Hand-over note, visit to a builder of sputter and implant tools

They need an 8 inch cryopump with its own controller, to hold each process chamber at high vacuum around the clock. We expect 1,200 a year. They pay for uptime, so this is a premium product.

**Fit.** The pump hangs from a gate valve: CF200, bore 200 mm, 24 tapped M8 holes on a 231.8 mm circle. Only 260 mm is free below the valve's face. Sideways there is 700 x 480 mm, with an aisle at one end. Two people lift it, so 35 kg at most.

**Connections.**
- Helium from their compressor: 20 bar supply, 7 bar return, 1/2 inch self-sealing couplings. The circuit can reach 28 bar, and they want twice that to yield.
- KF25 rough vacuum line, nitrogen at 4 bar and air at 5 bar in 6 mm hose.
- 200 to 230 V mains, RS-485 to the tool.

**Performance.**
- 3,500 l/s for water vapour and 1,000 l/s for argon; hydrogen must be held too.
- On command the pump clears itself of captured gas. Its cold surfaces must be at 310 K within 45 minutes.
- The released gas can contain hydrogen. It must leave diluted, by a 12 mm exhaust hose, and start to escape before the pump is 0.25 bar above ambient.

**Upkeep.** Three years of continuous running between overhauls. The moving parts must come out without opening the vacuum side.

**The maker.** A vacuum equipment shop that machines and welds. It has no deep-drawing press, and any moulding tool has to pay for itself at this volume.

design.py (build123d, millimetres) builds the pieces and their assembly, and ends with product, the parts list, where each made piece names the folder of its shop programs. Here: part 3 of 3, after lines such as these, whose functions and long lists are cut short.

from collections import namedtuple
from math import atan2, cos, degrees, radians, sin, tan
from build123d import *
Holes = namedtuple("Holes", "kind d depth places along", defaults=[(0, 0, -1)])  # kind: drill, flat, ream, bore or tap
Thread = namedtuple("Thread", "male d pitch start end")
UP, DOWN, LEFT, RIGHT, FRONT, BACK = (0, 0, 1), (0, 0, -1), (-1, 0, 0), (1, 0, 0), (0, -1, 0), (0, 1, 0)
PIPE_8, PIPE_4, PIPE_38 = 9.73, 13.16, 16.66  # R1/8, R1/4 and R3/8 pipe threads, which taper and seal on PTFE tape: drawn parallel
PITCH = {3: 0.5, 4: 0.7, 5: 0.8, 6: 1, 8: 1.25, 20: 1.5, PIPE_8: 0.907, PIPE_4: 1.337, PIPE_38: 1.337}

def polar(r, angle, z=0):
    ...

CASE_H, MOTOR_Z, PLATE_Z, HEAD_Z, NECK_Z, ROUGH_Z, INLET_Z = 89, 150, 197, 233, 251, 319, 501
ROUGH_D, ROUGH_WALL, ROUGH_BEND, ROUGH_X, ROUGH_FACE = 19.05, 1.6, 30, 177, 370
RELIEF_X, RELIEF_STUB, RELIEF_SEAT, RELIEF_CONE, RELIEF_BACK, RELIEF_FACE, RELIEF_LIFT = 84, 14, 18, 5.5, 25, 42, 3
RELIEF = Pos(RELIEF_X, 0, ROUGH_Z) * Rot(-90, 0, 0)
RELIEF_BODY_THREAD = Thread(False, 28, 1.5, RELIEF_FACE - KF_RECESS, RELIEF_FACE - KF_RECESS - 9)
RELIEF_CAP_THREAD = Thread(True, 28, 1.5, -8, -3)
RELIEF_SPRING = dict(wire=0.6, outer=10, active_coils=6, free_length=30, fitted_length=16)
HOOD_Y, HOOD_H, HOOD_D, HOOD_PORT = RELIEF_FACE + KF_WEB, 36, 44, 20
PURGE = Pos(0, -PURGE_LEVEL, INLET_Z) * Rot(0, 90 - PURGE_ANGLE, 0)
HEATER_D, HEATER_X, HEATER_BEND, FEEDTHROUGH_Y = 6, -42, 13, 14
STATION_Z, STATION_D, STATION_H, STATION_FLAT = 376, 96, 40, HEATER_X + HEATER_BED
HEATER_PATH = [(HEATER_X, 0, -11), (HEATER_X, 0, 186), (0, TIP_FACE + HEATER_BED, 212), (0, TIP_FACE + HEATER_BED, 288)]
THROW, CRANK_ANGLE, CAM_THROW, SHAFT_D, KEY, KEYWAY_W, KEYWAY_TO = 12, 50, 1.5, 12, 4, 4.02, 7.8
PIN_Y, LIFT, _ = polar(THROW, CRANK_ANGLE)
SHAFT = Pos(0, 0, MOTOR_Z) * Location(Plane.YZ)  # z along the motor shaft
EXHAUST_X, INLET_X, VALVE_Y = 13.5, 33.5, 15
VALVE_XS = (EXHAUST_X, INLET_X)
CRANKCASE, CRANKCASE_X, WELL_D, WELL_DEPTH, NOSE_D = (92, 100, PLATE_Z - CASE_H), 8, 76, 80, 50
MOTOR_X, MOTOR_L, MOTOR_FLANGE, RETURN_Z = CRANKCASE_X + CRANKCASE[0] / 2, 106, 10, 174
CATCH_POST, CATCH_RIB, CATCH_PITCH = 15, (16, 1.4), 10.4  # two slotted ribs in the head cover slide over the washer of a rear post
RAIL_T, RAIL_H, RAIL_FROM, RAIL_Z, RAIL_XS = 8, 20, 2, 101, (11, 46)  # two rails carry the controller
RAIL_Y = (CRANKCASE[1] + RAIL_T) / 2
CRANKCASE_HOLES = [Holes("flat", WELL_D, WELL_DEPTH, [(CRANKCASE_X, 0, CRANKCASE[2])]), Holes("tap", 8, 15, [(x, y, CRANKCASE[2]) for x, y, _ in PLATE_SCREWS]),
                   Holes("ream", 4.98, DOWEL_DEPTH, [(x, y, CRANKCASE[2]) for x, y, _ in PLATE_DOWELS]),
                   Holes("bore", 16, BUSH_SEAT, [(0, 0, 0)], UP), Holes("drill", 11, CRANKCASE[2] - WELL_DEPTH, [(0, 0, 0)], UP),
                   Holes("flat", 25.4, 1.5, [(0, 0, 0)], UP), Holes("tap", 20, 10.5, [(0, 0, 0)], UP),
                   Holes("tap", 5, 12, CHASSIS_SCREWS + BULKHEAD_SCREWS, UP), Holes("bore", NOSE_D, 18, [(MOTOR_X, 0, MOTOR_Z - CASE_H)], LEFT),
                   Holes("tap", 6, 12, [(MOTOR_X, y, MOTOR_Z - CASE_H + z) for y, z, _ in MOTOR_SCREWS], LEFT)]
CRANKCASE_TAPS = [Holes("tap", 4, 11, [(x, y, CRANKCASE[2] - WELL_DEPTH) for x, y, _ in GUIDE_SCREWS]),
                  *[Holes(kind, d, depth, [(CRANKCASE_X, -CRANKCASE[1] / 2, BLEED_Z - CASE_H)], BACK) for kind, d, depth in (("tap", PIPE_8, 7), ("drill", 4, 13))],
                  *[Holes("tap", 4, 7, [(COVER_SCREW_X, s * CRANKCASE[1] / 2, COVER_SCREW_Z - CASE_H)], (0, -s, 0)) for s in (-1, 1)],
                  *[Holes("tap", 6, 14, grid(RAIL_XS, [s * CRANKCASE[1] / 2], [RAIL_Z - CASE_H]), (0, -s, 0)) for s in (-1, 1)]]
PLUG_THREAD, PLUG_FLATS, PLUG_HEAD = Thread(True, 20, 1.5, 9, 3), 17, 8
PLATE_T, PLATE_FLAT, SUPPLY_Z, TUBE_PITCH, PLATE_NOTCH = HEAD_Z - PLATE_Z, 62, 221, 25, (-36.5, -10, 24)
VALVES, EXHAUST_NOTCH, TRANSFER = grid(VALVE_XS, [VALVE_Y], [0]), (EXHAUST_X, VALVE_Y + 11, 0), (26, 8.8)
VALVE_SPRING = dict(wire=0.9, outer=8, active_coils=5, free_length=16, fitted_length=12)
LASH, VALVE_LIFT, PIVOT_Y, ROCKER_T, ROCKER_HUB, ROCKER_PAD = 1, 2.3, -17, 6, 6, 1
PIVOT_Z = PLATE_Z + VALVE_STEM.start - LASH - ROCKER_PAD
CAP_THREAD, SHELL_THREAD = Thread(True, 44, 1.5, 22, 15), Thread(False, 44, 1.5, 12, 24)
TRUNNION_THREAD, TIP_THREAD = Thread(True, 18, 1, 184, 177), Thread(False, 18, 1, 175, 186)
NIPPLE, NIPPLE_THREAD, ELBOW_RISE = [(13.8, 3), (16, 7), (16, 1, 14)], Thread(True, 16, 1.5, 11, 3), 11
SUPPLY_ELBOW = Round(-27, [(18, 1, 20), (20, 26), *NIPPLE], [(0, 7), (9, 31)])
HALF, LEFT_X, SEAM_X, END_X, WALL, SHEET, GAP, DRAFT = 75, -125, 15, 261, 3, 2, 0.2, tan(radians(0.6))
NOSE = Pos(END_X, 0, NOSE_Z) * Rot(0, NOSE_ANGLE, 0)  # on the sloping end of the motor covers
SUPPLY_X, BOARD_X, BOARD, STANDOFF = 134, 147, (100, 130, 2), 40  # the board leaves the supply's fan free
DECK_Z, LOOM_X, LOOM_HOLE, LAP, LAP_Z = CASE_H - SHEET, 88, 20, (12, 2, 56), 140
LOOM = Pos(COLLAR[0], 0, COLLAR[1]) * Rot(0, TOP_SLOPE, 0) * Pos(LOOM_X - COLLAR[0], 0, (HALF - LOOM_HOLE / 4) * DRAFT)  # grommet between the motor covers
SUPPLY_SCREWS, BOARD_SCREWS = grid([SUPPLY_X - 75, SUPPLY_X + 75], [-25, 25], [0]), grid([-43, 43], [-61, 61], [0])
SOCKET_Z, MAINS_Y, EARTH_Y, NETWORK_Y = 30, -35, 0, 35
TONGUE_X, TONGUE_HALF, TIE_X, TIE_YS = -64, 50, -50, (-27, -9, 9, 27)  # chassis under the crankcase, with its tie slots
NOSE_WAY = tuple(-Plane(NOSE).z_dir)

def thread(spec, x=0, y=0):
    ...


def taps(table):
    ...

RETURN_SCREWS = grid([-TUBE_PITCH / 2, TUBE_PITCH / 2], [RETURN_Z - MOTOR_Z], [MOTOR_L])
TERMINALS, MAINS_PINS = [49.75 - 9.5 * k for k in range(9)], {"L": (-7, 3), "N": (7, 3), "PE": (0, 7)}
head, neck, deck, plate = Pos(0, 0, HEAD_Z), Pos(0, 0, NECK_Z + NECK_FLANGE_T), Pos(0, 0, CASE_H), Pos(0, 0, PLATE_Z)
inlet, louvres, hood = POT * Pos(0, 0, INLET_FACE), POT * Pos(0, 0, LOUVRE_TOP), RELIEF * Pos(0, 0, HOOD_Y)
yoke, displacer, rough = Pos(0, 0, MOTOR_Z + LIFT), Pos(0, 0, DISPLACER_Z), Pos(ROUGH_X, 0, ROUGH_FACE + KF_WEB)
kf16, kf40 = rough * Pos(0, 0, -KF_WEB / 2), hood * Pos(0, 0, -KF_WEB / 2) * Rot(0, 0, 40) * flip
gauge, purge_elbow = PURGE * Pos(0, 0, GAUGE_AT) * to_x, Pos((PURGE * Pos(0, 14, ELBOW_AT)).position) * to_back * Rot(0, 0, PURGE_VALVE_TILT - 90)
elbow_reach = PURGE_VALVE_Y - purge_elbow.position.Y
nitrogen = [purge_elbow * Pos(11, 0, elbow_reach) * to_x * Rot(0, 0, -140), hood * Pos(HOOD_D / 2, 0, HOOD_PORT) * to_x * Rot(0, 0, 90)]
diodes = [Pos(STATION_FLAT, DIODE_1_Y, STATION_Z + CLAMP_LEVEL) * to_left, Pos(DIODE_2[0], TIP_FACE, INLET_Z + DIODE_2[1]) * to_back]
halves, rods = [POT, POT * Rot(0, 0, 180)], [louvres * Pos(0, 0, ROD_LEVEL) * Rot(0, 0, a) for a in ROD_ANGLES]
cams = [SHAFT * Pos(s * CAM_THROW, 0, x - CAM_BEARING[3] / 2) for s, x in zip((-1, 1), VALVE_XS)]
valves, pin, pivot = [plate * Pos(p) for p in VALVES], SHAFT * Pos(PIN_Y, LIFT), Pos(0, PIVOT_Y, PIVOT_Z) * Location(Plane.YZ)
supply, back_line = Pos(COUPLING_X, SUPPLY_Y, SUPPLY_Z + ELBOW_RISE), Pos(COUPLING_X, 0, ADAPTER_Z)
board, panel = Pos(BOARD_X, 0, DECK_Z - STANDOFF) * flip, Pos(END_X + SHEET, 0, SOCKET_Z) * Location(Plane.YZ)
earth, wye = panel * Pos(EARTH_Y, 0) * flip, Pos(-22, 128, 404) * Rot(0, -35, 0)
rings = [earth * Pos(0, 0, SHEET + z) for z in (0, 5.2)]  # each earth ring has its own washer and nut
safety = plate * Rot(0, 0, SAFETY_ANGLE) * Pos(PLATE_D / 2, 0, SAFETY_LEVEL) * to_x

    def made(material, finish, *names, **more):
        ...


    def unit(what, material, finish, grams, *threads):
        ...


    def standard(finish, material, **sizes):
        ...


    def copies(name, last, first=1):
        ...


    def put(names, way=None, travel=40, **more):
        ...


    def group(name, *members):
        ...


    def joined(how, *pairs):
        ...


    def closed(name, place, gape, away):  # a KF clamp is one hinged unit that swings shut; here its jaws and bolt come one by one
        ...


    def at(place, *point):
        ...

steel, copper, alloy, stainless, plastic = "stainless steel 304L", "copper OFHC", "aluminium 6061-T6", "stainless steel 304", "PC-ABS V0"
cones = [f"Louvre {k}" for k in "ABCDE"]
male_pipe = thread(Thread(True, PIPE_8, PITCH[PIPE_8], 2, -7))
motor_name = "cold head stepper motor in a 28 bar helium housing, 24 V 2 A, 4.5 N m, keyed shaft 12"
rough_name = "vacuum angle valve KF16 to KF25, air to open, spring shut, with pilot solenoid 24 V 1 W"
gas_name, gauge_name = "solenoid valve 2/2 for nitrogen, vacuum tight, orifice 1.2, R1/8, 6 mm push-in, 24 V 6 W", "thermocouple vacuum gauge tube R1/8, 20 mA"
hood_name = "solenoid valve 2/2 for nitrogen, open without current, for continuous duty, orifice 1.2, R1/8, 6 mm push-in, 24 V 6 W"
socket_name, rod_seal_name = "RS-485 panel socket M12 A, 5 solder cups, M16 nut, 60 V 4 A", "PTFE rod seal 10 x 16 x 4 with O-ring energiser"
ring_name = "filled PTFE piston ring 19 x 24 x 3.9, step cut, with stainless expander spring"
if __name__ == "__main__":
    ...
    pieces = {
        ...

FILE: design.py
        **made("acetal (POM)", "white plastic", "Yoke guide"), **made("PCTFE", "white plastic", "Valve body"), **made("polyimide", "#a8641c plastic", "Bush"),
        **made("spring steel", "steel", "Valve spring"), **made(stainless, "stainless", "Relief spring"),
        **made("galvanised steel DX51D", "zinc steel", "Chassis", "Bulkhead", "End panel"),
        **made("aluminium 6063-T6", "#b4b2a8 paint", "Module case"), **made("FR4", "green", "Control board"),
        **made(plastic, "#37414d plastic", "Front cover", "Rear cover", "Head cover", "End cap"), **made("ABS", "#2b2c2d plastic", "Flange cap"),
        **{f"{name} screw": unit(f"vented {head} screw M{d} x {length} for vacuum", stainless, "stainless", grams, thread(Thread(True, d, PITCH[d], 0, -length)))
           for name, head, d, length, grams in (("Clamp", "button head", 3, 12, 0.7), ("Diode", "button head", 3, 10, 0.6), ("Shield", "socket cap", 4, 30, 3.3), ("Array", "socket cap", 3, 10, 0.9))},
        **standard("stainless", stainless, Neck_screw="ISO4762 M6x25", Block_nut="ISO4032 M6", Purge_screw="ISO4762 M3x10",
                   Rod_screw="ISO4762 M3x10", Guide_screw="ISO4762 M4x50", Motor_screw="ISO4762 M6x20", Set_screw="ISO4026 M4x5",
                   Plate_screw="ISO4762 M8x40", Drive_screw="ISO4762 M6x45", Rocker_screw="ISO4762 M4x12", Tube_screw="ISO4762 M4x16", Chassis_screw="ISO4762 M5x12",
                   Panel_screw="ISO7380 M4x12", Case_screw="ISO7380 M3x10", Supply_screw="ISO7380 M4x6", Supply_washer="ISO7089 M4", Standoff_screw="ISO7380 M3x8", Board_screw="ISO7380 M3x8",
                   Nose_screw="ISO7380 M3x8", Rail_screw="ISO4762 M6x20", Earth_nut="ISO4032 M4"),
        **standard("zinc steel", "steel", Cap_nut="CLINCH M3", Nose_nut="CLINCH M3", Ear_nut="CLINCH M3", Earth_stud="STUD M4x16"),
        **standard("blackened steel", "steel", Cap_screw="ISO7380 M3x8"), **standard("brass", "brass", Cover_screw="ISO7380 M4x10"), **standard("copper", "copper", Rivet="RIVET 2.5x2.3"),
        **standard("steel", "bearing steel 100Cr6", Drive_bearing_inner="BEARING 608", Drive_bearing_outer="BEARING 608", Valve_bearing_inner="BEARING 6805", Valve_bearing_outer="BEARING 6805"),
        **standard("black rubber", "rubber FKM", Neck_O_ring="ORING 104x3", Relief_O_ring="ORING 11.5x2.5", Purge_O_ring="ORING 21x2.5"),
        **standard("black rubber", "rubber NBR", Plug_O_ring="ORING 21x2", Motor_O_ring="ORING 57x2.5", Crankcase_O_ring="ORING 81x2.5", Plate_O_ring="ORING 63x2.5", Seat_O_ring="ORING 9.5x1.5",
                   Inlet_O_ring="ORING 14.5x1.5", Stem_O_ring="ORING 3.5x1.5", Tube_O_ring="ORING 10.5x2", Seal_expander="ORING 47.5x2"),
        **{f"{name} washer": unit("conical spring washer DIN 6796, 3.2 x 7 x 0.6", "stainless spring steel 301", "stainless", 0.14) for name in ("Clamp", "Diode", "Array", "Rod")},
        **{f"{name} washer": unit("conical spring washer DIN 6796, 4.3 x 9 x 1", "stainless spring steel 301", "stainless", 0.38) for name in ("Shield", "Rocker", "Guide", "Earth")},
        "Collar pin": unit("grooved pin ISO 8745, 4 x 20", stainless, "stainless", 2), "Dowel": unit("grooved pin ISO 8745, 5 x 40", stainless, "stainless", 6.2),  # ridges drawn plain
        "Plate dowel": unit("hardened dowel pin 5 m6 x 16, steel, ISO 8734", "bearing steel 100Cr6", "ground steel", 2.5),
        "Rocker bush": unit("wrapped composite bush 5 x 7 x 5, PTFE-lined", "steel", "steel", 0.7),
        "Grommet": unit("slit rubber cable grommet, groove 20 x 3, bore 15", "rubber", "black rubber", 2.2),
        "Helium relief valve": unit("helium-tight relief valve R1/8, set to 28 bar", stainless, "stainless", 25, male_pipe),
        "Bleed valve": unit("helium-tight bleed valve R1/8 for 56 bar, opened with a 4 mm key", stainless, "stainless", 12, male_pipe),
        "E-clip": {"bought": "DIN6799 4", "flexible": True},
        "Circlip": {**unit("shaft circlip DIN 471 8 x 0.8, groove 7.6 x 0.9", "spring steel", "blackened steel", 0.24), "flexible": True},
        "Block screw": unit("socket cap screw M6 x 50, threaded to the head", stainless, "stainless", 13, thread(Thread(True, 6, 1, 0, -50))),
        "Key": unit("parallel key DIN6885 A 4 x 4 x 28, steel C45", "steel C45", "steel", 3.4),
        "Push rivet": unit("ribbed nylon push rivet for 8.4 holes, 18 long, head 15", "PA6", "white plastic", 1.3),
        "Small centering ring": unit("KF16 stainless centring ring with FKM O-ring 18 x 5", stainless, "stainless", 2.5),
        "Small centering seal": unit("KF16 stainless centring ring with FKM O-ring 18 x 5", "rubber FKM", "black rubber", 2.6),
        "Large centering ring": unit("KF40 stainless centring ring with FKM O-ring 42 x 5", stainless, "stainless", 6),
        "Large centering seal": unit("KF40 stainless centring ring with FKM O-ring 42 x 5", "rubber FKM", "black rubber", 5.3),
        "Small clamp": unit("two-jaw swing clamp for KF16 flanges", "aluminium", "aluminium", 43),
        "Small clamp bolt": unit("two-jaw swing clamp for KF16 flanges", "zinc steel", "zinc steel", 14),
        "Large clamp": unit("two-jaw swing clamp for KF40 flanges", "aluminium", "aluminium", 80),
        "Large clamp bolt": unit("two-jaw swing clamp for KF40 flanges", "zinc steel", "zinc steel", 18),
        "Roughing valve": unit(rough_name, "aluminium", "aluminium", 380), "Pilot solenoid": unit(rough_name, "PBT", "light grey plastic", 25),
        "Air collar": unit(rough_name, "acetal", "#e0521e plastic", 1),
        "Nitrogen valve": unit(gas_name, stainless, "stainless", 45, thread(Thread(True, PIPE_8, PITCH[PIPE_8], 2, -8))), "Valve coil": unit(gas_name, "PBT", "black plastic", 130),
        "Hood valve": unit(hood_name, stainless, "stainless", 45, thread(Thread(True, PIPE_8, PITCH[PIPE_8], 2, -8))), "Hood coil": unit(hood_name, "PBT", "black plastic", 130),
        "Vacuum gauge": unit(gauge_name, stainless, "stainless", 45, thread(Thread(True, PIPE_8, PITCH[PIPE_8], 20, 10))), "Gauge band": unit(gauge_name, "PBT", "#2f8fd0 plastic", 1),
        "Burst disc": unit("burst disc holder R3/8, bore 11, 0.8 bar", stainless, "stainless", 70, thread(Thread(True, PIPE_38, PITCH[PIPE_38], 1, -6.4))),
        "Exhaust elbow": unit("male elbow R1/4 to 12 mm tube", stainless, "stainless", 60, thread(Thread(True, PIPE_4, PITCH[PIPE_4], 2, -7))),
        "Purge elbow": unit("long street elbow R1/8", stainless, "stainless", 80, male_pipe, *taps([Holes("tap", PIPE_8, 8, [(11, 0, elbow_reach)], LEFT)])),
        "Y fitting": unit("push-in Y connector for 6 mm hose", "PBT", "white plastic", 9),  # hangs on its two hoses
        "Heater": unit("sheathed heater 6 mm, bent, two self-limiting elements, 24 V 150 W", stainless, "stainless", 50),
        "Feedthrough": unit("weldable vacuum feedthrough 9.5 mm, 4 pins", stainless, "stainless", 10),
        "Diode": unit("silicon diode temperature sensor in a copper bobbin 8 x 4", "copper", "gold", 1.5),
        "Shield foil": unit("indium foil gasket 0.2 mm, ring", "indium", "tin", 4), "Array foil": unit("indium foil gasket 0.2 mm, 34 x 54", "indium", "tin", 2.6),
        "Heater foil": unit("indium foil gasket 0.2 mm, 39 x 32, folded over the heater", "indium", "tin", 1.7),
        "Charcoal": unit("activated charcoal granules, 2 mm layer on epoxy", "charcoal", "black paint", 2),  # strewn on wet epoxy: drawn and put as a slab
        "Screen pack": unit("phosphor bronze screen discs 42.3 mm, 200 mesh, pack of 900", "phosphor bronze", "bronze", 390),  # helium passes screens, shot and discs: drawn solid
        "Lead shot": unit("lead shot 0.3 mm, 115 g", "lead", "dark grey paint", 115), "Porous disc": unit("sintered bronze filter disc 17 x 2", "sintered bronze", "bronze", 2.5),
        "Rod seal": unit(rod_seal_name, "PTFE", "white plastic", 0.3), "Rod seal energiser": unit(rod_seal_name, "rubber NBR", "black rubber", 0.3),
        "First seal": unit("filled PTFE piston ring 51 x 54 x 5.9 for dry running, for an O-ring expander", "PTFE", "#5c6b62 plastic", 3.2),
        "Second seal": unit(ring_name, "PTFE", "#5c6b62 plastic", 1), "Expander spring": {**unit(ring_name, "stainless spring steel 301", "stainless", 0.5), "flexible": True},
        "Motor": unit(motor_name, "aluminium", "aluminium", 2900, *taps([Holes("tap", 4, 10, RETURN_SCREWS)])), "Motor shaft": unit(motor_name, "steel C45", "ground steel", 60),
        "Supply coupling": unit("self-sealing helium coupling 1/2 inch, female half, with gasket", "steel", "zinc steel", 150, thread(Thread(False, 16, 1.5, 0, 12))),
        "Return coupling": unit("self-sealing helium coupling 1/2 inch, male half, with gasket", "steel", "zinc steel", 110, thread(Thread(False, 16, 1.5, 0, 12))),  # both gaskets undrawn
        "Power supply": unit("enclosed power supply 24 V 350 W, 14.6 A, 215 x 115 x 30", "aluminium", "aluminium", 760, *taps([Holes("tap", 4, 4, [(x - SUPPLY_X, y, 0) for x, y, _ in SUPPLY_SCREWS], UP)])),
        "Standoff": unit("brass hexagon pillar M3 x 40, tapped through, 5.5 across flats", "brass", "brass", 7, thread(Thread(False, 3, 0.5, 0, STANDOFF))),
        **{name: unit(f"hexagon standoff M4 x {length}, male-female, 7 across flats, brass", "brass", "brass", grams, thread(Thread(True, 4, 0.7, 0, -6)), thread(Thread(False, 4, 0.7, length, length - 10)))
           for name, length, grams in (("Cover post", 22, 7), ("Catch post", CATCH_POST, 5))},
        "Cover washer": unit("large brass washer 4.3 x 14 x 1", "brass", "brass", 1.2),
        "Mains inlet": unit("IEC appliance inlet C14, 10 A, with fuse T 4 A, snap-in, 2 mm panel", "PA6", "black plastic", 17),
        "Network socket": unit(socket_name, "brass", "nickel", 21, thread(Thread(True, 16, 1.5, -15, 0))), "Socket nut": unit(socket_name, "brass", "nickel", 2.8, thread(Thread(False, 16, 1.5, -5, -2))),
    }
    for name, threads in {"Relief body": [RELIEF_BODY_THREAD], "Relief cap": [RELIEF_CAP_THREAD], "Guide plug": [PLUG_THREAD],
                          "Displacer cap": [CAP_THREAD], "First displacer": [SHELL_THREAD], "Trunnion": [TRUNNION_THREAD], "Second displacer": [TIP_THREAD],
                          "Supply elbow": [NIPPLE_THREAD, Thread(False, PIPE_8, PITCH[PIPE_8], SUPPLY_ELBOW.start, SUPPLY_ELBOW.start + 7)], "Return adapter": [NIPPLE_THREAD]}.items():
        pieces[name]["threads"] = [thread(t) for t in threads]
    pieces["Crankcase"]["threads"] = taps(CRANKCASE_HOLES + CRANKCASE_TAPS)

    radial, gauge_way = Plane(PURGE).z_dir, Plane(gauge).z_dir
    stages = ("exhaust", "inlet")
    order = [
        put("Cylinder flange"), put("First cylinder", UP), put("Second cylinder", UP), put("First station", UP, 190), put("Cylinder shield", UP, 110), put("Second station", UP, 70),
        put("Heater", UP, 310, turn={"at": (HEATER_X, 0, HEAD_Z), "axis": UP, "angle": 40}), put("Feedthrough", DOWN), put("Heater foil-1", LEFT), put("Heater foil-2", BACK),
        put(["Heater clamp-1", "Diode-1"], LEFT), put([*copies("Clamp washer", 4), "Diode washer-1"], LEFT), put([*copies("Clamp screw", 4), "Diode screw-1"], LEFT),
        put(["Heater clamp-2", "Diode-2"], BACK), put([*copies("Clamp washer", 8, 5), "Diode washer-2"], BACK), put([*copies("Clamp screw", 8, 5), "Diode screw-2"], BACK),
        put(["Neck O-ring", "Shield foil"], UP, 300),
        group("shield", put("Radiation shield"), put(copies("Array lug", 4), FRONT)),  # the lugs are soldered while screwed to a cross that rests on the rim
        group("vessel", put("Vessel"), put("Inlet flange", FRONT), put("Neck", DOWN), put("Neck flange", DOWN), put("Purge port", radial),
              put("Roughing collar", RIGHT), put("Roughing tube", RIGHT), put("Roughing flange", UP, 10), put("Relief body", BACK, 20)),
        put(["@vessel", "@shield"], UP, 300), put("Nameplate block", BACK), put(copies("Neck screw", 6, 2), path=[(0, 0, 25.2), (0, 90, 0)]),
        put(["Neck screw-1", *copies("Neck screw", 14, 7)], path=[(0, 0, 25.2), (0, -120, 0)]), put(copies("Block nut", 2), BACK), put(copies("Block screw", 2), path=[(0, 0, 43), (0, 90, 0)]),
        put("Shield ring", path=[(0, 0, 135), (0, -160, 0)]),
        *[put([f"Shield {name}-{k}" for k in pair], path=[(0, 0, 32), (x, 0, 10), (0, -160, 0)]) for name in ("washer", "screw") for pair, x in (((1, 4), 15), ((2, 3), -15))],
        put("Array foil", FRONT, 100),
        *[group(f"array {k + 1}", put(f"Array bracket-{k + 1}"),  # each disc is riveted while the room under it is still open
                *[step for n in range(6 * k + 1, 6 * k + 7) for step in (put(f"Half disc-{n}", way), put(copies("Rivet", 2 * n, 2 * n - 1), -Vector(way)))],
                put(copies("Charcoal", 6 * k + 6, 6 * k + 1), way, 60)) for k, way in enumerate((RIGHT, LEFT))],
        put("@array 1", FRONT, 200), put("@array 2", FRONT, 200), put("Top disc", FRONT, 100), put(copies("Array washer", 4), FRONT, 100), put(copies("Array screw", 4), FRONT, 100),
        group("louvres", put(["Centre cup", *cones]), *[put(f"Array rod-{k + 1}", Plane(place).x_dir, 100) for k, place in enumerate(rods)]),
        put("@louvres", FRONT), put(copies("Rod washer", 4), FRONT), put(copies("Rod screw", 4), FRONT),
        group("eccentric", put("Eccentric"), put(["Valve bearing inner-2", "Valve bearing outer-2"], RIGHT)),
        group("crank", put("Crank"), put(["Valve bearing inner-1", "Valve bearing outer-1"], RIGHT), put(["Drive bearing inner", "Drive bearing outer"], LEFT), put("Circlip", LEFT)),
        group("motor", put(["Motor", "Motor shaft"]), put("Key", FRONT, 10), put("@eccentric", LEFT), put("@crank", LEFT), put(["Set screw-1", "Set screw-3"], UP), put("Set screw-2", BACK)),
        group("exhaust valve", put("Valve body-1"), put("Seat O-ring-1", UP), put("Valve stem-1", UP), put("Valve spring-1", UP)),
        group("inlet stem", put("Valve stem-2"), put("Stem O-ring", DOWN)),
        group("inlet valve", put("Valve body-2"), put("Seat O-ring-2", UP), put("Inlet O-ring", UP), put("@inlet stem", UP), put("Valve spring-2", UP)),
        *[group(f"rocker {k}", put(f"Rocker-{k}"), put(f"Rocker bush-{k}", RIGHT)) for k in (1, 2)],
        group("rockers", put("Rocker bracket"), put(["@rocker 1", "@rocker 2"], DOWN), put("Rocker pin", RIGHT), put("E-clip", FRONT, 15)),
        group("valve plate", put("Valve plate"), put(["Rod seal", "Rod seal energiser"], DOWN), put("Bush-2", DOWN), put("@exhaust valve", DOWN), put("@inlet valve", DOWN), put("@rockers", DOWN),
              put(copies("Rocker washer", 3), DOWN), put(copies("Rocker screw", 3), DOWN), put("Helium relief valve", Plane(safety).z_dir), put("Bleed valve-1", DOWN), put("Plate O-ring", UP)),
        group("second displacer", put("Second displacer"), put("Porous disc-2", DOWN, 100), put("Lead shot", DOWN, 100), put("Porous disc-1", DOWN), put(["Second seal", "Expander spring"], DOWN), put("Trunnion", DOWN)),  # the shot is poured
        group("cap", put("Displacer cap"), put("Seal expander", UP), put("First seal", UP)),  # the expander presses the ring on the bore: drawn just touching
        group("displacers", put("First displacer"), put("Screen pack", DOWN, 120), put("@cap", DOWN), put("@second displacer", UP), put("Dowel", BACK, 60)),
        group("drive", put("Crankcase"), put("Bleed valve-2", FRONT), put("Bush-1", DOWN), put("Plug O-ring", DOWN), put("Guide plug", DOWN), put(copies("Plate dowel", 2), UP), put("Yoke", UP, 120),
              put("Yoke guide", UP, 160), put(copies("Guide washer", 2), UP, 100), put(copies("Guide screw", 2), UP, 100), put("Motor O-ring", RIGHT),  # the guide is set on a feeler
              put("@motor", RIGHT, 80), put(copies("Motor screw", 4), RIGHT, 130), put("Crankcase O-ring", UP), put("@valve plate", UP, 110), put(copies("Plate screw", 4), UP, 60),
              put("@displacers", UP), put("Collar pin", BACK)),
        put("@drive", DOWN, 320), put(copies("Drive screw", 4), DOWN, 60),
        group("supply", put("Supply tube"), put("Tube flange-1", LEFT), put("Supply collar", RIGHT), put("Supply elbow", RIGHT), put("Bleed valve-3", DOWN), put("Supply coupling", UP), put("Tube O-ring-1", LEFT)),
        group("return", put("Return tube"), put("Tube flange-2", LEFT), put("Return adapter", UP), put("Return coupling", UP), put("Tube O-ring-2", LEFT)),
        put("@supply", RIGHT), put("@return", RIGHT), put(copies("Tube screw", 4), path=[(22, 0, 0), (0, 0, 30)]),
        group("poppet", put("Relief poppet"), put("Relief O-ring", FRONT)), put("@poppet", BACK), put("Relief spring", BACK), put("Relief cap", BACK),
        put(["Large centering ring", "Large centering seal"], BACK), put("Exhaust hood", BACK), *closed("Large clamp", kf40, 14, (0, 90, 0)),
        put("Exhaust elbow", BACK), put(["Hood valve", "Hood coil"], RIGHT),
        put(["Vacuum gauge", "Gauge band"], path=[tuple(gauge_way * 8), (0, -20, 0), (0, 0, -40)]),
        group("purge", put("Purge head"), put("Purge tube", -radial), put("Purge O-ring", -radial, 100), put("Burst disc", radial)),
        put("@purge", radial, 90), put(copies("Purge screw", 4), radial, 12), put("Purge elbow", BACK, 12), put(["Nitrogen valve-1", "Valve coil-1"], path=[tuple(Plane(nitrogen[0]).z_dir * 8.5), (0, 90, 0)]),
        put(["Small centering ring", "Small centering seal"], UP), put(["Roughing valve", "Pilot solenoid", "Air collar"], UP), *closed("Small clamp", kf16, 22, (60, 0, 0)),
        group("panel", put("End panel"), put(copies("Ear nut", 2), FRONT, 10), put(copies("Ear nut", 4, 3), BACK, 10), put(copies("Nose nut", 2), NOSE_WAY, 10),
              put(["Earth stud", "Mains inlet", "Network socket"], RIGHT), put("Socket nut", LEFT)),
        group("controller", put("Chassis"), put("Power supply", DOWN), put(copies("Supply washer", 4), UP), put(copies("Supply screw", 4), UP),
              put(copies("Standoff", 4), DOWN), put(copies("Standoff screw", 4), UP), put("Control board", DOWN), put(copies("Board screw", 4), DOWN),
              put("@panel", RIGHT, 60), put(copies("Rail", 2), LEFT), put(copies("Panel screw", 2), RIGHT), *[put(f"Earth {name}-{k}", LEFT, 16) for k in (1, 2) for name in ("washer", "nut")]),
        put("@controller", DOWN, 60), put(copies("Chassis screw", 4), DOWN), put(copies("Rail screw", 2), FRONT), put(copies("Rail screw", 4, 3), BACK),
        group("bulkhead", put("Bulkhead"), put("Cap nut-1", BACK, 10), put("Cap nut-2", FRONT, 10)), put("@bulkhead", DOWN, 100), put(copies("Chassis screw", 6, 5), DOWN),
        put("Module case", DOWN, 100), put(copies("Case screw", 4), RIGHT), put(copies("Case screw", 8, 5), LEFT),
        put("Cover post", FRONT), put("Catch post", BACK), put("Cover washer-2", BACK), put("Cover screw-2", BACK),
        put("Front cover", FRONT, 90), put("Grommet", BACK, 20), put("Rear cover", BACK, 90), put(copies("Nose screw", 2), Plane(NOSE).z_dir, 10),
        put("Head cover", LEFT, 150), put("Cover washer", FRONT), put("Cover screw", FRONT), put("End cap", LEFT, 150), put("Cap screw-1", FRONT), put("Cap screw-2", BACK),
        put("Y fitting", BACK), put("Flange cap", FRONT), put(copies("Push rivet", 2), FRONT),
    ]

    def end(on, by, point, out, **more):
        return {"on": on, "by": by, "at": point, "out": tuple(out), **more}

    def plug(ref):
        return {"board": "Control board-1", "ref": ref}

    def coil_plug(on, point, out):
        return end(on, "Micro-Fit 2x1", point, out, keyed="marker sleeves")

    def tie(on, point, along=UP):
        return {"tie": on, "at": point, "along": along}

    def tape(on, point, along=UP):  # on supply, crankcase and motor, a tie in a self-adhesive mount
        return {"by": "tape", "on": on, "at": point, "along": along}

    def under_deck(k, d):
        return tie("Chassis-1", (TIE_X, TIE_YS[k], DECK_Z - d / 2), LEFT)

    def on_supply(y, d):
        return tape("Power supply-1", (SUPPLY_X - 103, y, DECK_Z - 30 - d / 2), LEFT)

    def on_side(side):
        return tape("Crankcase-1", (-20, side * (CRANKCASE[1] / 2 + 2.4), 120), RIGHT)

    def terminals(**pins):
        places = {pin: (SUPPLY_X + 99, TERMINALS[k], DECK_Z - 19.5) for pin, k in pins.items()}
        return end("Power supply-1", "fork M4", tuple(sum(map(Vector, places.values()), Vector()) / len(pins)), RIGHT, row=DOWN, pins=places)

    def straight(a, b, size, amps, **colours):
        return [[net, f"{a}.{k}", f"{b}.{k}", f"{size} {colour}", amps] for k, (colour, net) in enumerate(colours.items(), 1)]

    tabs = {pin: at(panel, MAINS_Y + x, y, -32) for pin, (x, y) in MAINS_PINS.items()}
    sensors = dict(white="T1_A", black="T1_K", yellow="T2_A", green="T2_K")
    harnesses = [
        {"name": "Mains", "after": "Panel screw-1",
         "ends": {"inlet": end("Mains inlet-1", "spade 6.3", tabs["PE"], LEFT, pins=tabs), "supply": terminals(L=8, N=7), "earth": end("Earth stud-1", "ring M4", at(rings[0], 0, 0, 0), UP, row=LEFT)},
         "holds": {"fork": {"at": (226, -16, 54), "along": RIGHT}},
         "runs": [["inlet", 60, (200, -28, 44), "fork"], ["fork", 45, (253, -21, 58), "supply"], ["fork", 50, "earth"]],
         "wires": [["L", "inlet.L", "supply.L", "0.75 mm2 brown", 2.2], ["N", "inlet.N", "supply.N", "0.75 mm2 blue", 2.2], ["PE", "inlet.PE", "earth.1", "0.75 mm2 green-yellow"]]},
        {"name": "Bond", "after": "Earth nut-1", "ends": {"earth": end("Earth stud-1", "ring M4", at(rings[1], 0, 0, 0), (0, 0.7, 0.7), row=LEFT), "supply": terminals(PE=6)},
         "runs": [["earth", 44, (254, 8, 56), "supply"]], "wires": [["PE", "earth.1", "supply.PE", "0.75 mm2 green-yellow"]]},
        {"name": "24 V", "after": "Panel screw-1", "ends": {"supply": terminals(minus1=4, minus2=3, plus1=2, plus2=1), "board": plug("J1")},
         "runs": [["supply", 115, (254, 24, 58), (235, 20, 48), (205, 20, 14), "board"]],
         "wires": [wire for k in (1, 2) for wire in (["GND", f"supply.minus{k}", f"board.{k}", "AWG18 black", 4.5], ["+24V", f"supply.plus{k}", f"board.{k + 2}", "AWG18 red", 4.5])]},
        {"name": "Network", "after": "Panel screw-1", "ends": {"socket": end("Network socket-1", "solder", at(panel, NETWORK_Y, 0, -15), LEFT, row=BACK, pitch=3), "board": plug("J6")},
         "runs": [{"via": ["socket", 80, (205, 40, 18), "board"], "cover": "twisted"}], "wires": straight("socket", "board", "AWG24", 0.06, blue="BUS_B", white="BUS_A", black="GND")},
        {"name": "Motor", "after": "Chassis screw-1",
         "ends": {"board": plug("J2"), "motor": end("Motor-1", "Micro-Fit 2x2", at(SHAFT, -20, -19, MOTOR_X + MOTOR_L + 8), RIGHT, row=BACK)},
         "holds": {"supply": on_supply(-23, 4.6), "deck": under_deck(0, 4.6), "side": on_side(-1), "rail": tie("Rail-1", (113, -RAIL_Y, RAIL_Z + RAIL_H / 2 + 2.3), RIGHT)},
         "runs": [{"via": ["board", 100, (88, -28, 22), "supply", 90, "deck", 115, (-80, -40, 102), "side", 138, "rail", 132, (198, -38, 120), "motor"], "cover": "sleeve"}],
         "wires": straight("board", "motor", "AWG22", 2, black="A1", green="A2", red="B1", blue="B2")},
        {"name": "Heater", "after": "Chassis screw-1", "ends": {"board": plug("J3"), "heater": end("Heater-1", "lead", at(head, *HEATER_PATH[0]), DOWN, row=BACK)},
         "holds": {"supply": on_supply(-9, 4.4), "deck": under_deck(1, 5), "case": tape("Crankcase-1", (-40.3, -2, 165))},
         "runs": [["board", 100, (88, -10, 18), "supply", 90, "deck", 120, (-78, -8, 104), "case", 58, "heater"]],
         "wires": [[net, f"board.{k}", f"heater.{k}", f"AWG16 PTFE {colour}", amps] for k, net, colour, amps in ((1, "HEAT1", "white", 4.2), (2, "HEAT", "red", 6.3), (3, "HEAT2", "yellow", 2.1))]},
        {"name": "Diodes", "after": "Chassis screw-1", "ends": {"board": plug("J5"), "pins": end("Feedthrough-1", "solder", at(head, HEATER_X, FEEDTHROUGH_Y, -4), DOWN, row=BACK, pitch=2)},
         "holds": {"supply": on_supply(9, 2.6), "deck": under_deck(2, 2.6), "case": tape("Crankcase-1", (-39.4, 12, 165))},
         "runs": [{"via": ["board", 100, (88, 9, 24), "supply", 90, "deck", 120, (-78, 10, 104), "case", 65, "pins"], "cover": "twisted"}],
         "wires": straight("board", "pins", "AWG26", 0.001, **sensors)},
        {"name": "Cold leads", "after": "Diode screw-2",
         "ends": {"pins": end("Feedthrough-1", "solder", at(head, HEATER_X, FEEDTHROUGH_Y, 28), UP, row=BACK, pitch=2),
                  **{f"diode{k}": end(f"Diode-{k}", "lead", tuple(Vector(at(place, 0, 0, 2)) - (0, 0, 4)), DOWN) for k, place in enumerate(diodes, 1)}},
         "holds": {"low": tape("First cylinder-1", polar(29, 160, 315)), "station": tape("First station-1", (STATION_FLAT - 0.8, 18, 392)),
                   "high": tape("Cylinder shield-1", polar(15.8, 130, 450))},  # polyimide tape in the vacuum
         "runs": [["pins", 60, "low"], ["low", 85, (-35, -6, 345), "diode1"], ["low", 80, "station", 85, (-43, 13, 418), (-30, 22, 440), "high", 30, "diode2"]],
         "wires": [[net, f"pins.{k + 1}", f"diode{k // 2 + 1}.{k % 2 + 1}", f"AWG32 PTFE {colour}", 0.001] for k, (colour, net) in enumerate(sensors.items())]},
        {"name": "Valves", "after": "Chassis screw-1",
         "ends": {"board": plug("J4"), "rough": coil_plug("Pilot solenoid-1", at(rough, 26, 0, 52), DOWN),
                  "purge": coil_plug("Valve coil-1", at(nitrogen[0], 15, 0, 20), Plane(nitrogen[0]).x_dir), "vent": coil_plug("Hood coil-1", at(nitrogen[1], -15, 0, 58), UP),
                  "gauge": end("Vacuum gauge-1", "Micro-Fit 2x2", at(gauge, -11, 0, 62), radial, row=BACK)},
         "holds": {"supply": on_supply(23, 4.6), "deck": under_deck(3, 4.6), "side": on_side(1), "case": tape("Crankcase-1", (40, 52.4, 150), (0.6, 0, 0.8)),
                   "motor": tape("Motor-1", at(SHAFT, *polar(46.4, 60, LOOM_X - 2)), (0, -0.87, 0.5)), "line": tie("Supply tube-1", (LOOM_X + 26, VALVE_Y + 0.5, SUPPLY_Z), polar(1, 39)),
                   "tube": tie("Roughing tube-1", (135, 0, ROUGH_Z - ROUGH_D / 2 - 1.7), LEFT),
                   "low": {"at": (196, 24, 302), "along": (0.5, 0.1, 0.85)}, "high": {"at": (194, 42, 362), "along": (-0.3, 0.2, 0.9)}},
         "runs": [{"via": ["board", 100, (88, 30, 22), "supply", 90, "deck", 115, (-80, 40, 102), "side", 75, "case", 82, (76, 52, 172), "motor", 68, at(LOOM, 0, 0, -WALL / 2), "line"], "cover": "sleeve"},
                  {"via": ["line", 125, (150, 24, 252), "low"], "cover": "conduit 8"},
                  *[{"via": via, "cover": "sleeve"} for via in (["low", 70, "high"], ["low", 70, "tube", 105, (95, -20, 305), "gauge"], ["high", 90, (212, 20, 395), "rough"],
                                                                ["high", 130, (140, 78, 385), "purge"], ["high", 55, "vent"])]],
         "wires": [[net, f"board.{2 * k + n}", f"{valve}.{n}", "AWG26 black", 0.25] for k, valve in enumerate(("rough", "purge", "vent")) for n, net in ((1, "COILS"), (2, valve.upper()))]
         + [[net, f"board.{6 + n}", f"gauge.{n}", "AWG26 black", 0.02] for n, net in enumerate(("TC_HEAT", "GND", "TC_P", "TC_N"), 1)]},
        *[{"name": f"{name} hose", "ends": {"valve": end(coil, "fitting", at(place, 21, 0, 58), Plane(place).x_dir), "wye": end("Y fitting-1", "fitting", at(wye, x, 0, 0), -Plane(wye).z_dir)},
           "runs": [["valve", length, *points, "wye"]], "cables": [{"kind": "blue PU hose 6x4", "d": 6, "from": "valve", "to": "wye"}]}
          for coil, name, place, x, length, points in (("Valve coil-1", "Purge", nitrogen[0], 6.5, 115, []), ("Hood coil-1", "Vent", nitrogen[1], -6.5, 325, [(122, 84, 240)]))],
    ]
    product = {
        "name": "Right-angle 8 inch cryopump with controller",
        "yearly": 1200,
        "pieces": pieces,
        "stands": False, "mounted": ["Inlet flange-1"],  # the shipping cap and its two rivets come off first
        "bodies": {
            "frame": ["Vessel-1"],
            "crank": ["Motor shaft-1", "Key-1", "Crank-1", "Eccentric-1", *copies("Set screw", 3), "Drive bearing inner-1", "Circlip-1", *copies("Valve bearing inner", 2)],
            "drive roller": ["Drive bearing outer-1"],
            "displacers": [f"{n}-1" for n in ("Yoke", "Displacer cap", "Collar pin", "First displacer", "First seal", "Seal expander", "Screen pack",
                                              "Trunnion", "Dowel", "Second seal", "Expander spring", "Second displacer", "Lead shot")] + copies("Porous disc", 2),
            **{f"{stage} {body}": [f"{name}-{k}" for name in names] for k, stage in enumerate(stages, 1) for body, *names in (("roller", "Valve bearing outer"), ("rocker", "Rocker", "Rocker bush"))},
            "exhaust valve": ["Valve stem-1"], "inlet valve": ["Valve stem-2", "Stem O-ring-1"],
            "poppet": ["Relief poppet-1", "Relief O-ring-1"],
        },

        "joins": [
            *joined("weld", ("Inlet flange", "Vessel"), ("Neck", "Vessel"), ("Neck flange", "Neck"), ("Purge port", "Vessel"), ("Roughing collar", "Neck"), ("Roughing tube", "Roughing collar"),
                    ("Roughing flange", "Roughing tube"), ("Relief body", "Roughing tube"), ("Purge tube", "Purge head"), ("First cylinder", "Cylinder flange"), ("Second cylinder", "First cylinder"),
                    ("Heater", "Cylinder flange"), ("Feedthrough", "Cylinder flange"), ("Supply tube", "Tube flange-1"), ("Supply tube", "Supply collar"), ("Supply collar", "Supply elbow"),
                    ("Return tube", "Tube flange-2"), ("Return tube", "Return adapter")),  # TIG
            *joined("braze", ("First station", "First cylinder"), ("Second station", "Second cylinder"), ("Cylinder shield", "Second station")),
            *joined("solder", *[(n, "Radiation shield") for n in copies("Array lug", 4)], *[(n, r) for n in ("Centre cup", *cones) for r in copies("Array rod", 4)]),
            *joined("glue", *zip(copies("Charcoal", 12), copies("Half disc", 12))),
            *joined("glue", ("Displacer cap", "First displacer"), ("Trunnion", "Second displacer"), *zip(copies("Set screw", 3), ("Eccentric", "Eccentric", "Crank"))),  # screwed in, and locked with adhesive
            *joined("press", ("Bush-1", "Crankcase"), ("Bush-2", "Valve plate"), ("Drive bearing inner", "Crank"), ("Valve bearing inner-1", "Crank"),
                    ("Valve bearing inner-2", "Eccentric"), ("Collar pin", "Displacer cap"), ("Dowel", "First displacer"), ("Earth stud", "End panel"),
                    *zip(copies("Rocker bush", 2), copies("Rocker", 2)), *[(n, "Crankcase") for n in copies("Plate dowel", 2)],
                    *[(n, "End panel") for n in copies("Ear nut", 4) + copies("Nose nut", 2)], *[(n, "Bulkhead") for n in copies("Cap nut", 2)], *[(n, "Inlet flange") for n in copies("Push rivet", 2)]),
            *joined("press", ("Seal expander", "Displacer cap")),  # an O-ring, stretched on and squeezed under the seal
            *joined("clamp", ("Small clamp", "Roughing flange"), ("Small clamp", "Roughing valve"), ("Large clamp", "Relief body"), ("Large clamp", "Exhaust hood")),
            *joined("snap", ("Mains inlet", "End panel")),
        ],
        "joints": [
            {"name": "crank", "type": "hinge", "on": "frame", "moves": "crank", "at": (MOTOR_X, 0, MOTOR_Z), "axis": RIGHT},
            {"name": "drive roller", "type": "hinge", "on": "crank", "moves": "drive roller", "at": at(pin, 0, 0, 0), "axis": RIGHT},
            {"name": "stroke", "type": "slide", "on": "frame", "moves": "displacers", "at": (0, 0, PLATE_Z), "axis": UP, "range": [-THROW - LIFT, THROW - LIFT]},
            *[joint for stage, x, cam in zip(stages, VALVE_XS, cams) for joint in (
                {"name": f"{stage} roller", "type": "hinge", "on": "crank", "moves": f"{stage} roller", "at": at(cam, 0, 0, 3.5), "axis": RIGHT},
                {"name": f"{stage} rocker", "type": "hinge", "on": "frame", "moves": f"{stage} rocker", "at": (x, PIVOT_Y, PIVOT_Z), "axis": RIGHT, "range": [-6, 6]},
                {"name": f"{stage} valve", "type": "slide", "on": "frame", "moves": f"{stage} valve", "at": (x, VALVE_Y, PLATE_Z), "axis": UP, "range": [0, VALVE_LIFT]})],
            {"name": "relief", "type": "slide", "on": "frame", "moves": "poppet", "at": at(RELIEF, 0, 0, RELIEF_FACE), "axis": BACK, "range": [0, RELIEF_LIFT], "holds_by": "load"},
        ],
        "loops": [{"between": ["displacers", "drive roller"], "type": "slot", "at": at(pin, 0, 0, 0), "axis": RIGHT, "along": BACK}],
        # A rocker is pressed on its roller while its valve is open; within the lash only its weight holds it there
        "followers": [f for k, stage in enumerate(stages, 1) for f in ({"joint": f"{stage} rocker", "between": [f"Rocker-{k}", f"Valve bearing outer-{k}"], "toward": -1},
                                                                       {"joint": f"{stage} valve", "between": [f"Valve stem-{k}", f"Rocker-{k}"], "toward": -1})],
        # The relief poppet rests on its O-ring, a little short of this metal stop
        "stops": [{"joint": "relief", "at": 0, "between": ["Relief poppet-1", "Relief body-1"]}, {"joint": "relief", "at": RELIEF_LIFT, "between": ["Relief poppet-1", "Relief cap-1"]},
                  *[{"joint": f"{stage} valve", "at": 0, "between": [f"Valve stem-{k}", f"Valve body-{k}"]} for k, stage in enumerate(stages, 1)]],
        "springs": [{"copy": "Relief spring-1", "from": ["poppet", at(RELIEF, 0, 0, RELIEF_BACK)], "to": ["frame", at(RELIEF, 0, 0, RELIEF_BACK + RELIEF_SPRING["fitted_length"])]},
                    *[{"copy": f"Valve spring-{k}", "from": [f"{stage} valve", at(place, 0, 0, 20)], "to": ["frame", at(place, 0, 0, 20 + VALVE_SPRING["fitted_length"])]}
                      for k, (stage, place) in enumerate(zip(stages, valves), 1)]],
        "order": order,
        "harnesses": harnesses,
        "show": [{"move": {"crank": 1800}, "seconds": 4.5, "steady": True}, {"move": {"relief": RELIEF_LIFT}, "seconds": 0.8}, {"move": {"relief": 0}, "seconds": 0.7}],
        "spec": {"mates": [["Inlet flange-1", "CF200 flange", at(inlet, 0, 0, 0), FRONT], ["Roughing flange-1", "KF16 flange", (ROUGH_X, 0, ROUGH_FACE), UP],
                           ["Roughing valve-1", "KF25 flange", at(rough, 0, 50, 50), BACK], ["Relief body-1", "KF40 flange", at(RELIEF, 0, 0, RELIEF_FACE), BACK],
                           ["Exhaust hood-1", "KF40 flange", at(hood, 0, 0, 0), FRONT]],
                 "vacuum": ["Vessel-1", "Neck-1"], "mbar": 1e-8, "meets": ["Ar", "N2", "H2", "water vapour"], "range_c": [-263, 57], "rpm": 72, "volts": 230, "watts": 250, "hot": {"Heater-1": 90},
                 "size": [430, 235, 628], "grams": 29000,
                 "flows": [{"of": "helium", "bar": 20, "in": at(supply, 0, 0, 5), "out": (*TRANSFER, HEAD_Z - 2), "open": {"crank": 85}, "shut": {"crank": 265}, "bore": 4},
                           {"of": "helium", "bar": 20, "in": (*TRANSFER, HEAD_Z - 2), "out": at(back_line, 0, 0, 5), "open": {"crank": 265}, "shut": {"crank": 85}, "bore": 4},
                           {"of": "nitrogen", "bar": 0.15, "in": at(RELIEF, 0, 0, 10), "out": at(hood, 0, 0, HOOD_H + 10), "open": {"relief": RELIEF_LIFT}, "shut": {"relief": 0}, "bore": 8}],
                 "loads": [{"in": f"{name}-1", "bar": 28} for name in ("First cylinder", "Second cylinder", "Crankcase", "Supply tube", "Return tube")] + [{"joint": "crank", "newton_metres": 4.5}]
                 + [{"on": f"{name}-1", "newtons": 100, "way": DOWN} for name in ("End panel", "Supply coupling")],
                 "work": [{"drive": "crank", "by": "motor", "out": "stroke", "travel": 2 * THROW, "newtons": 200, "rated": 4500}]},
    }
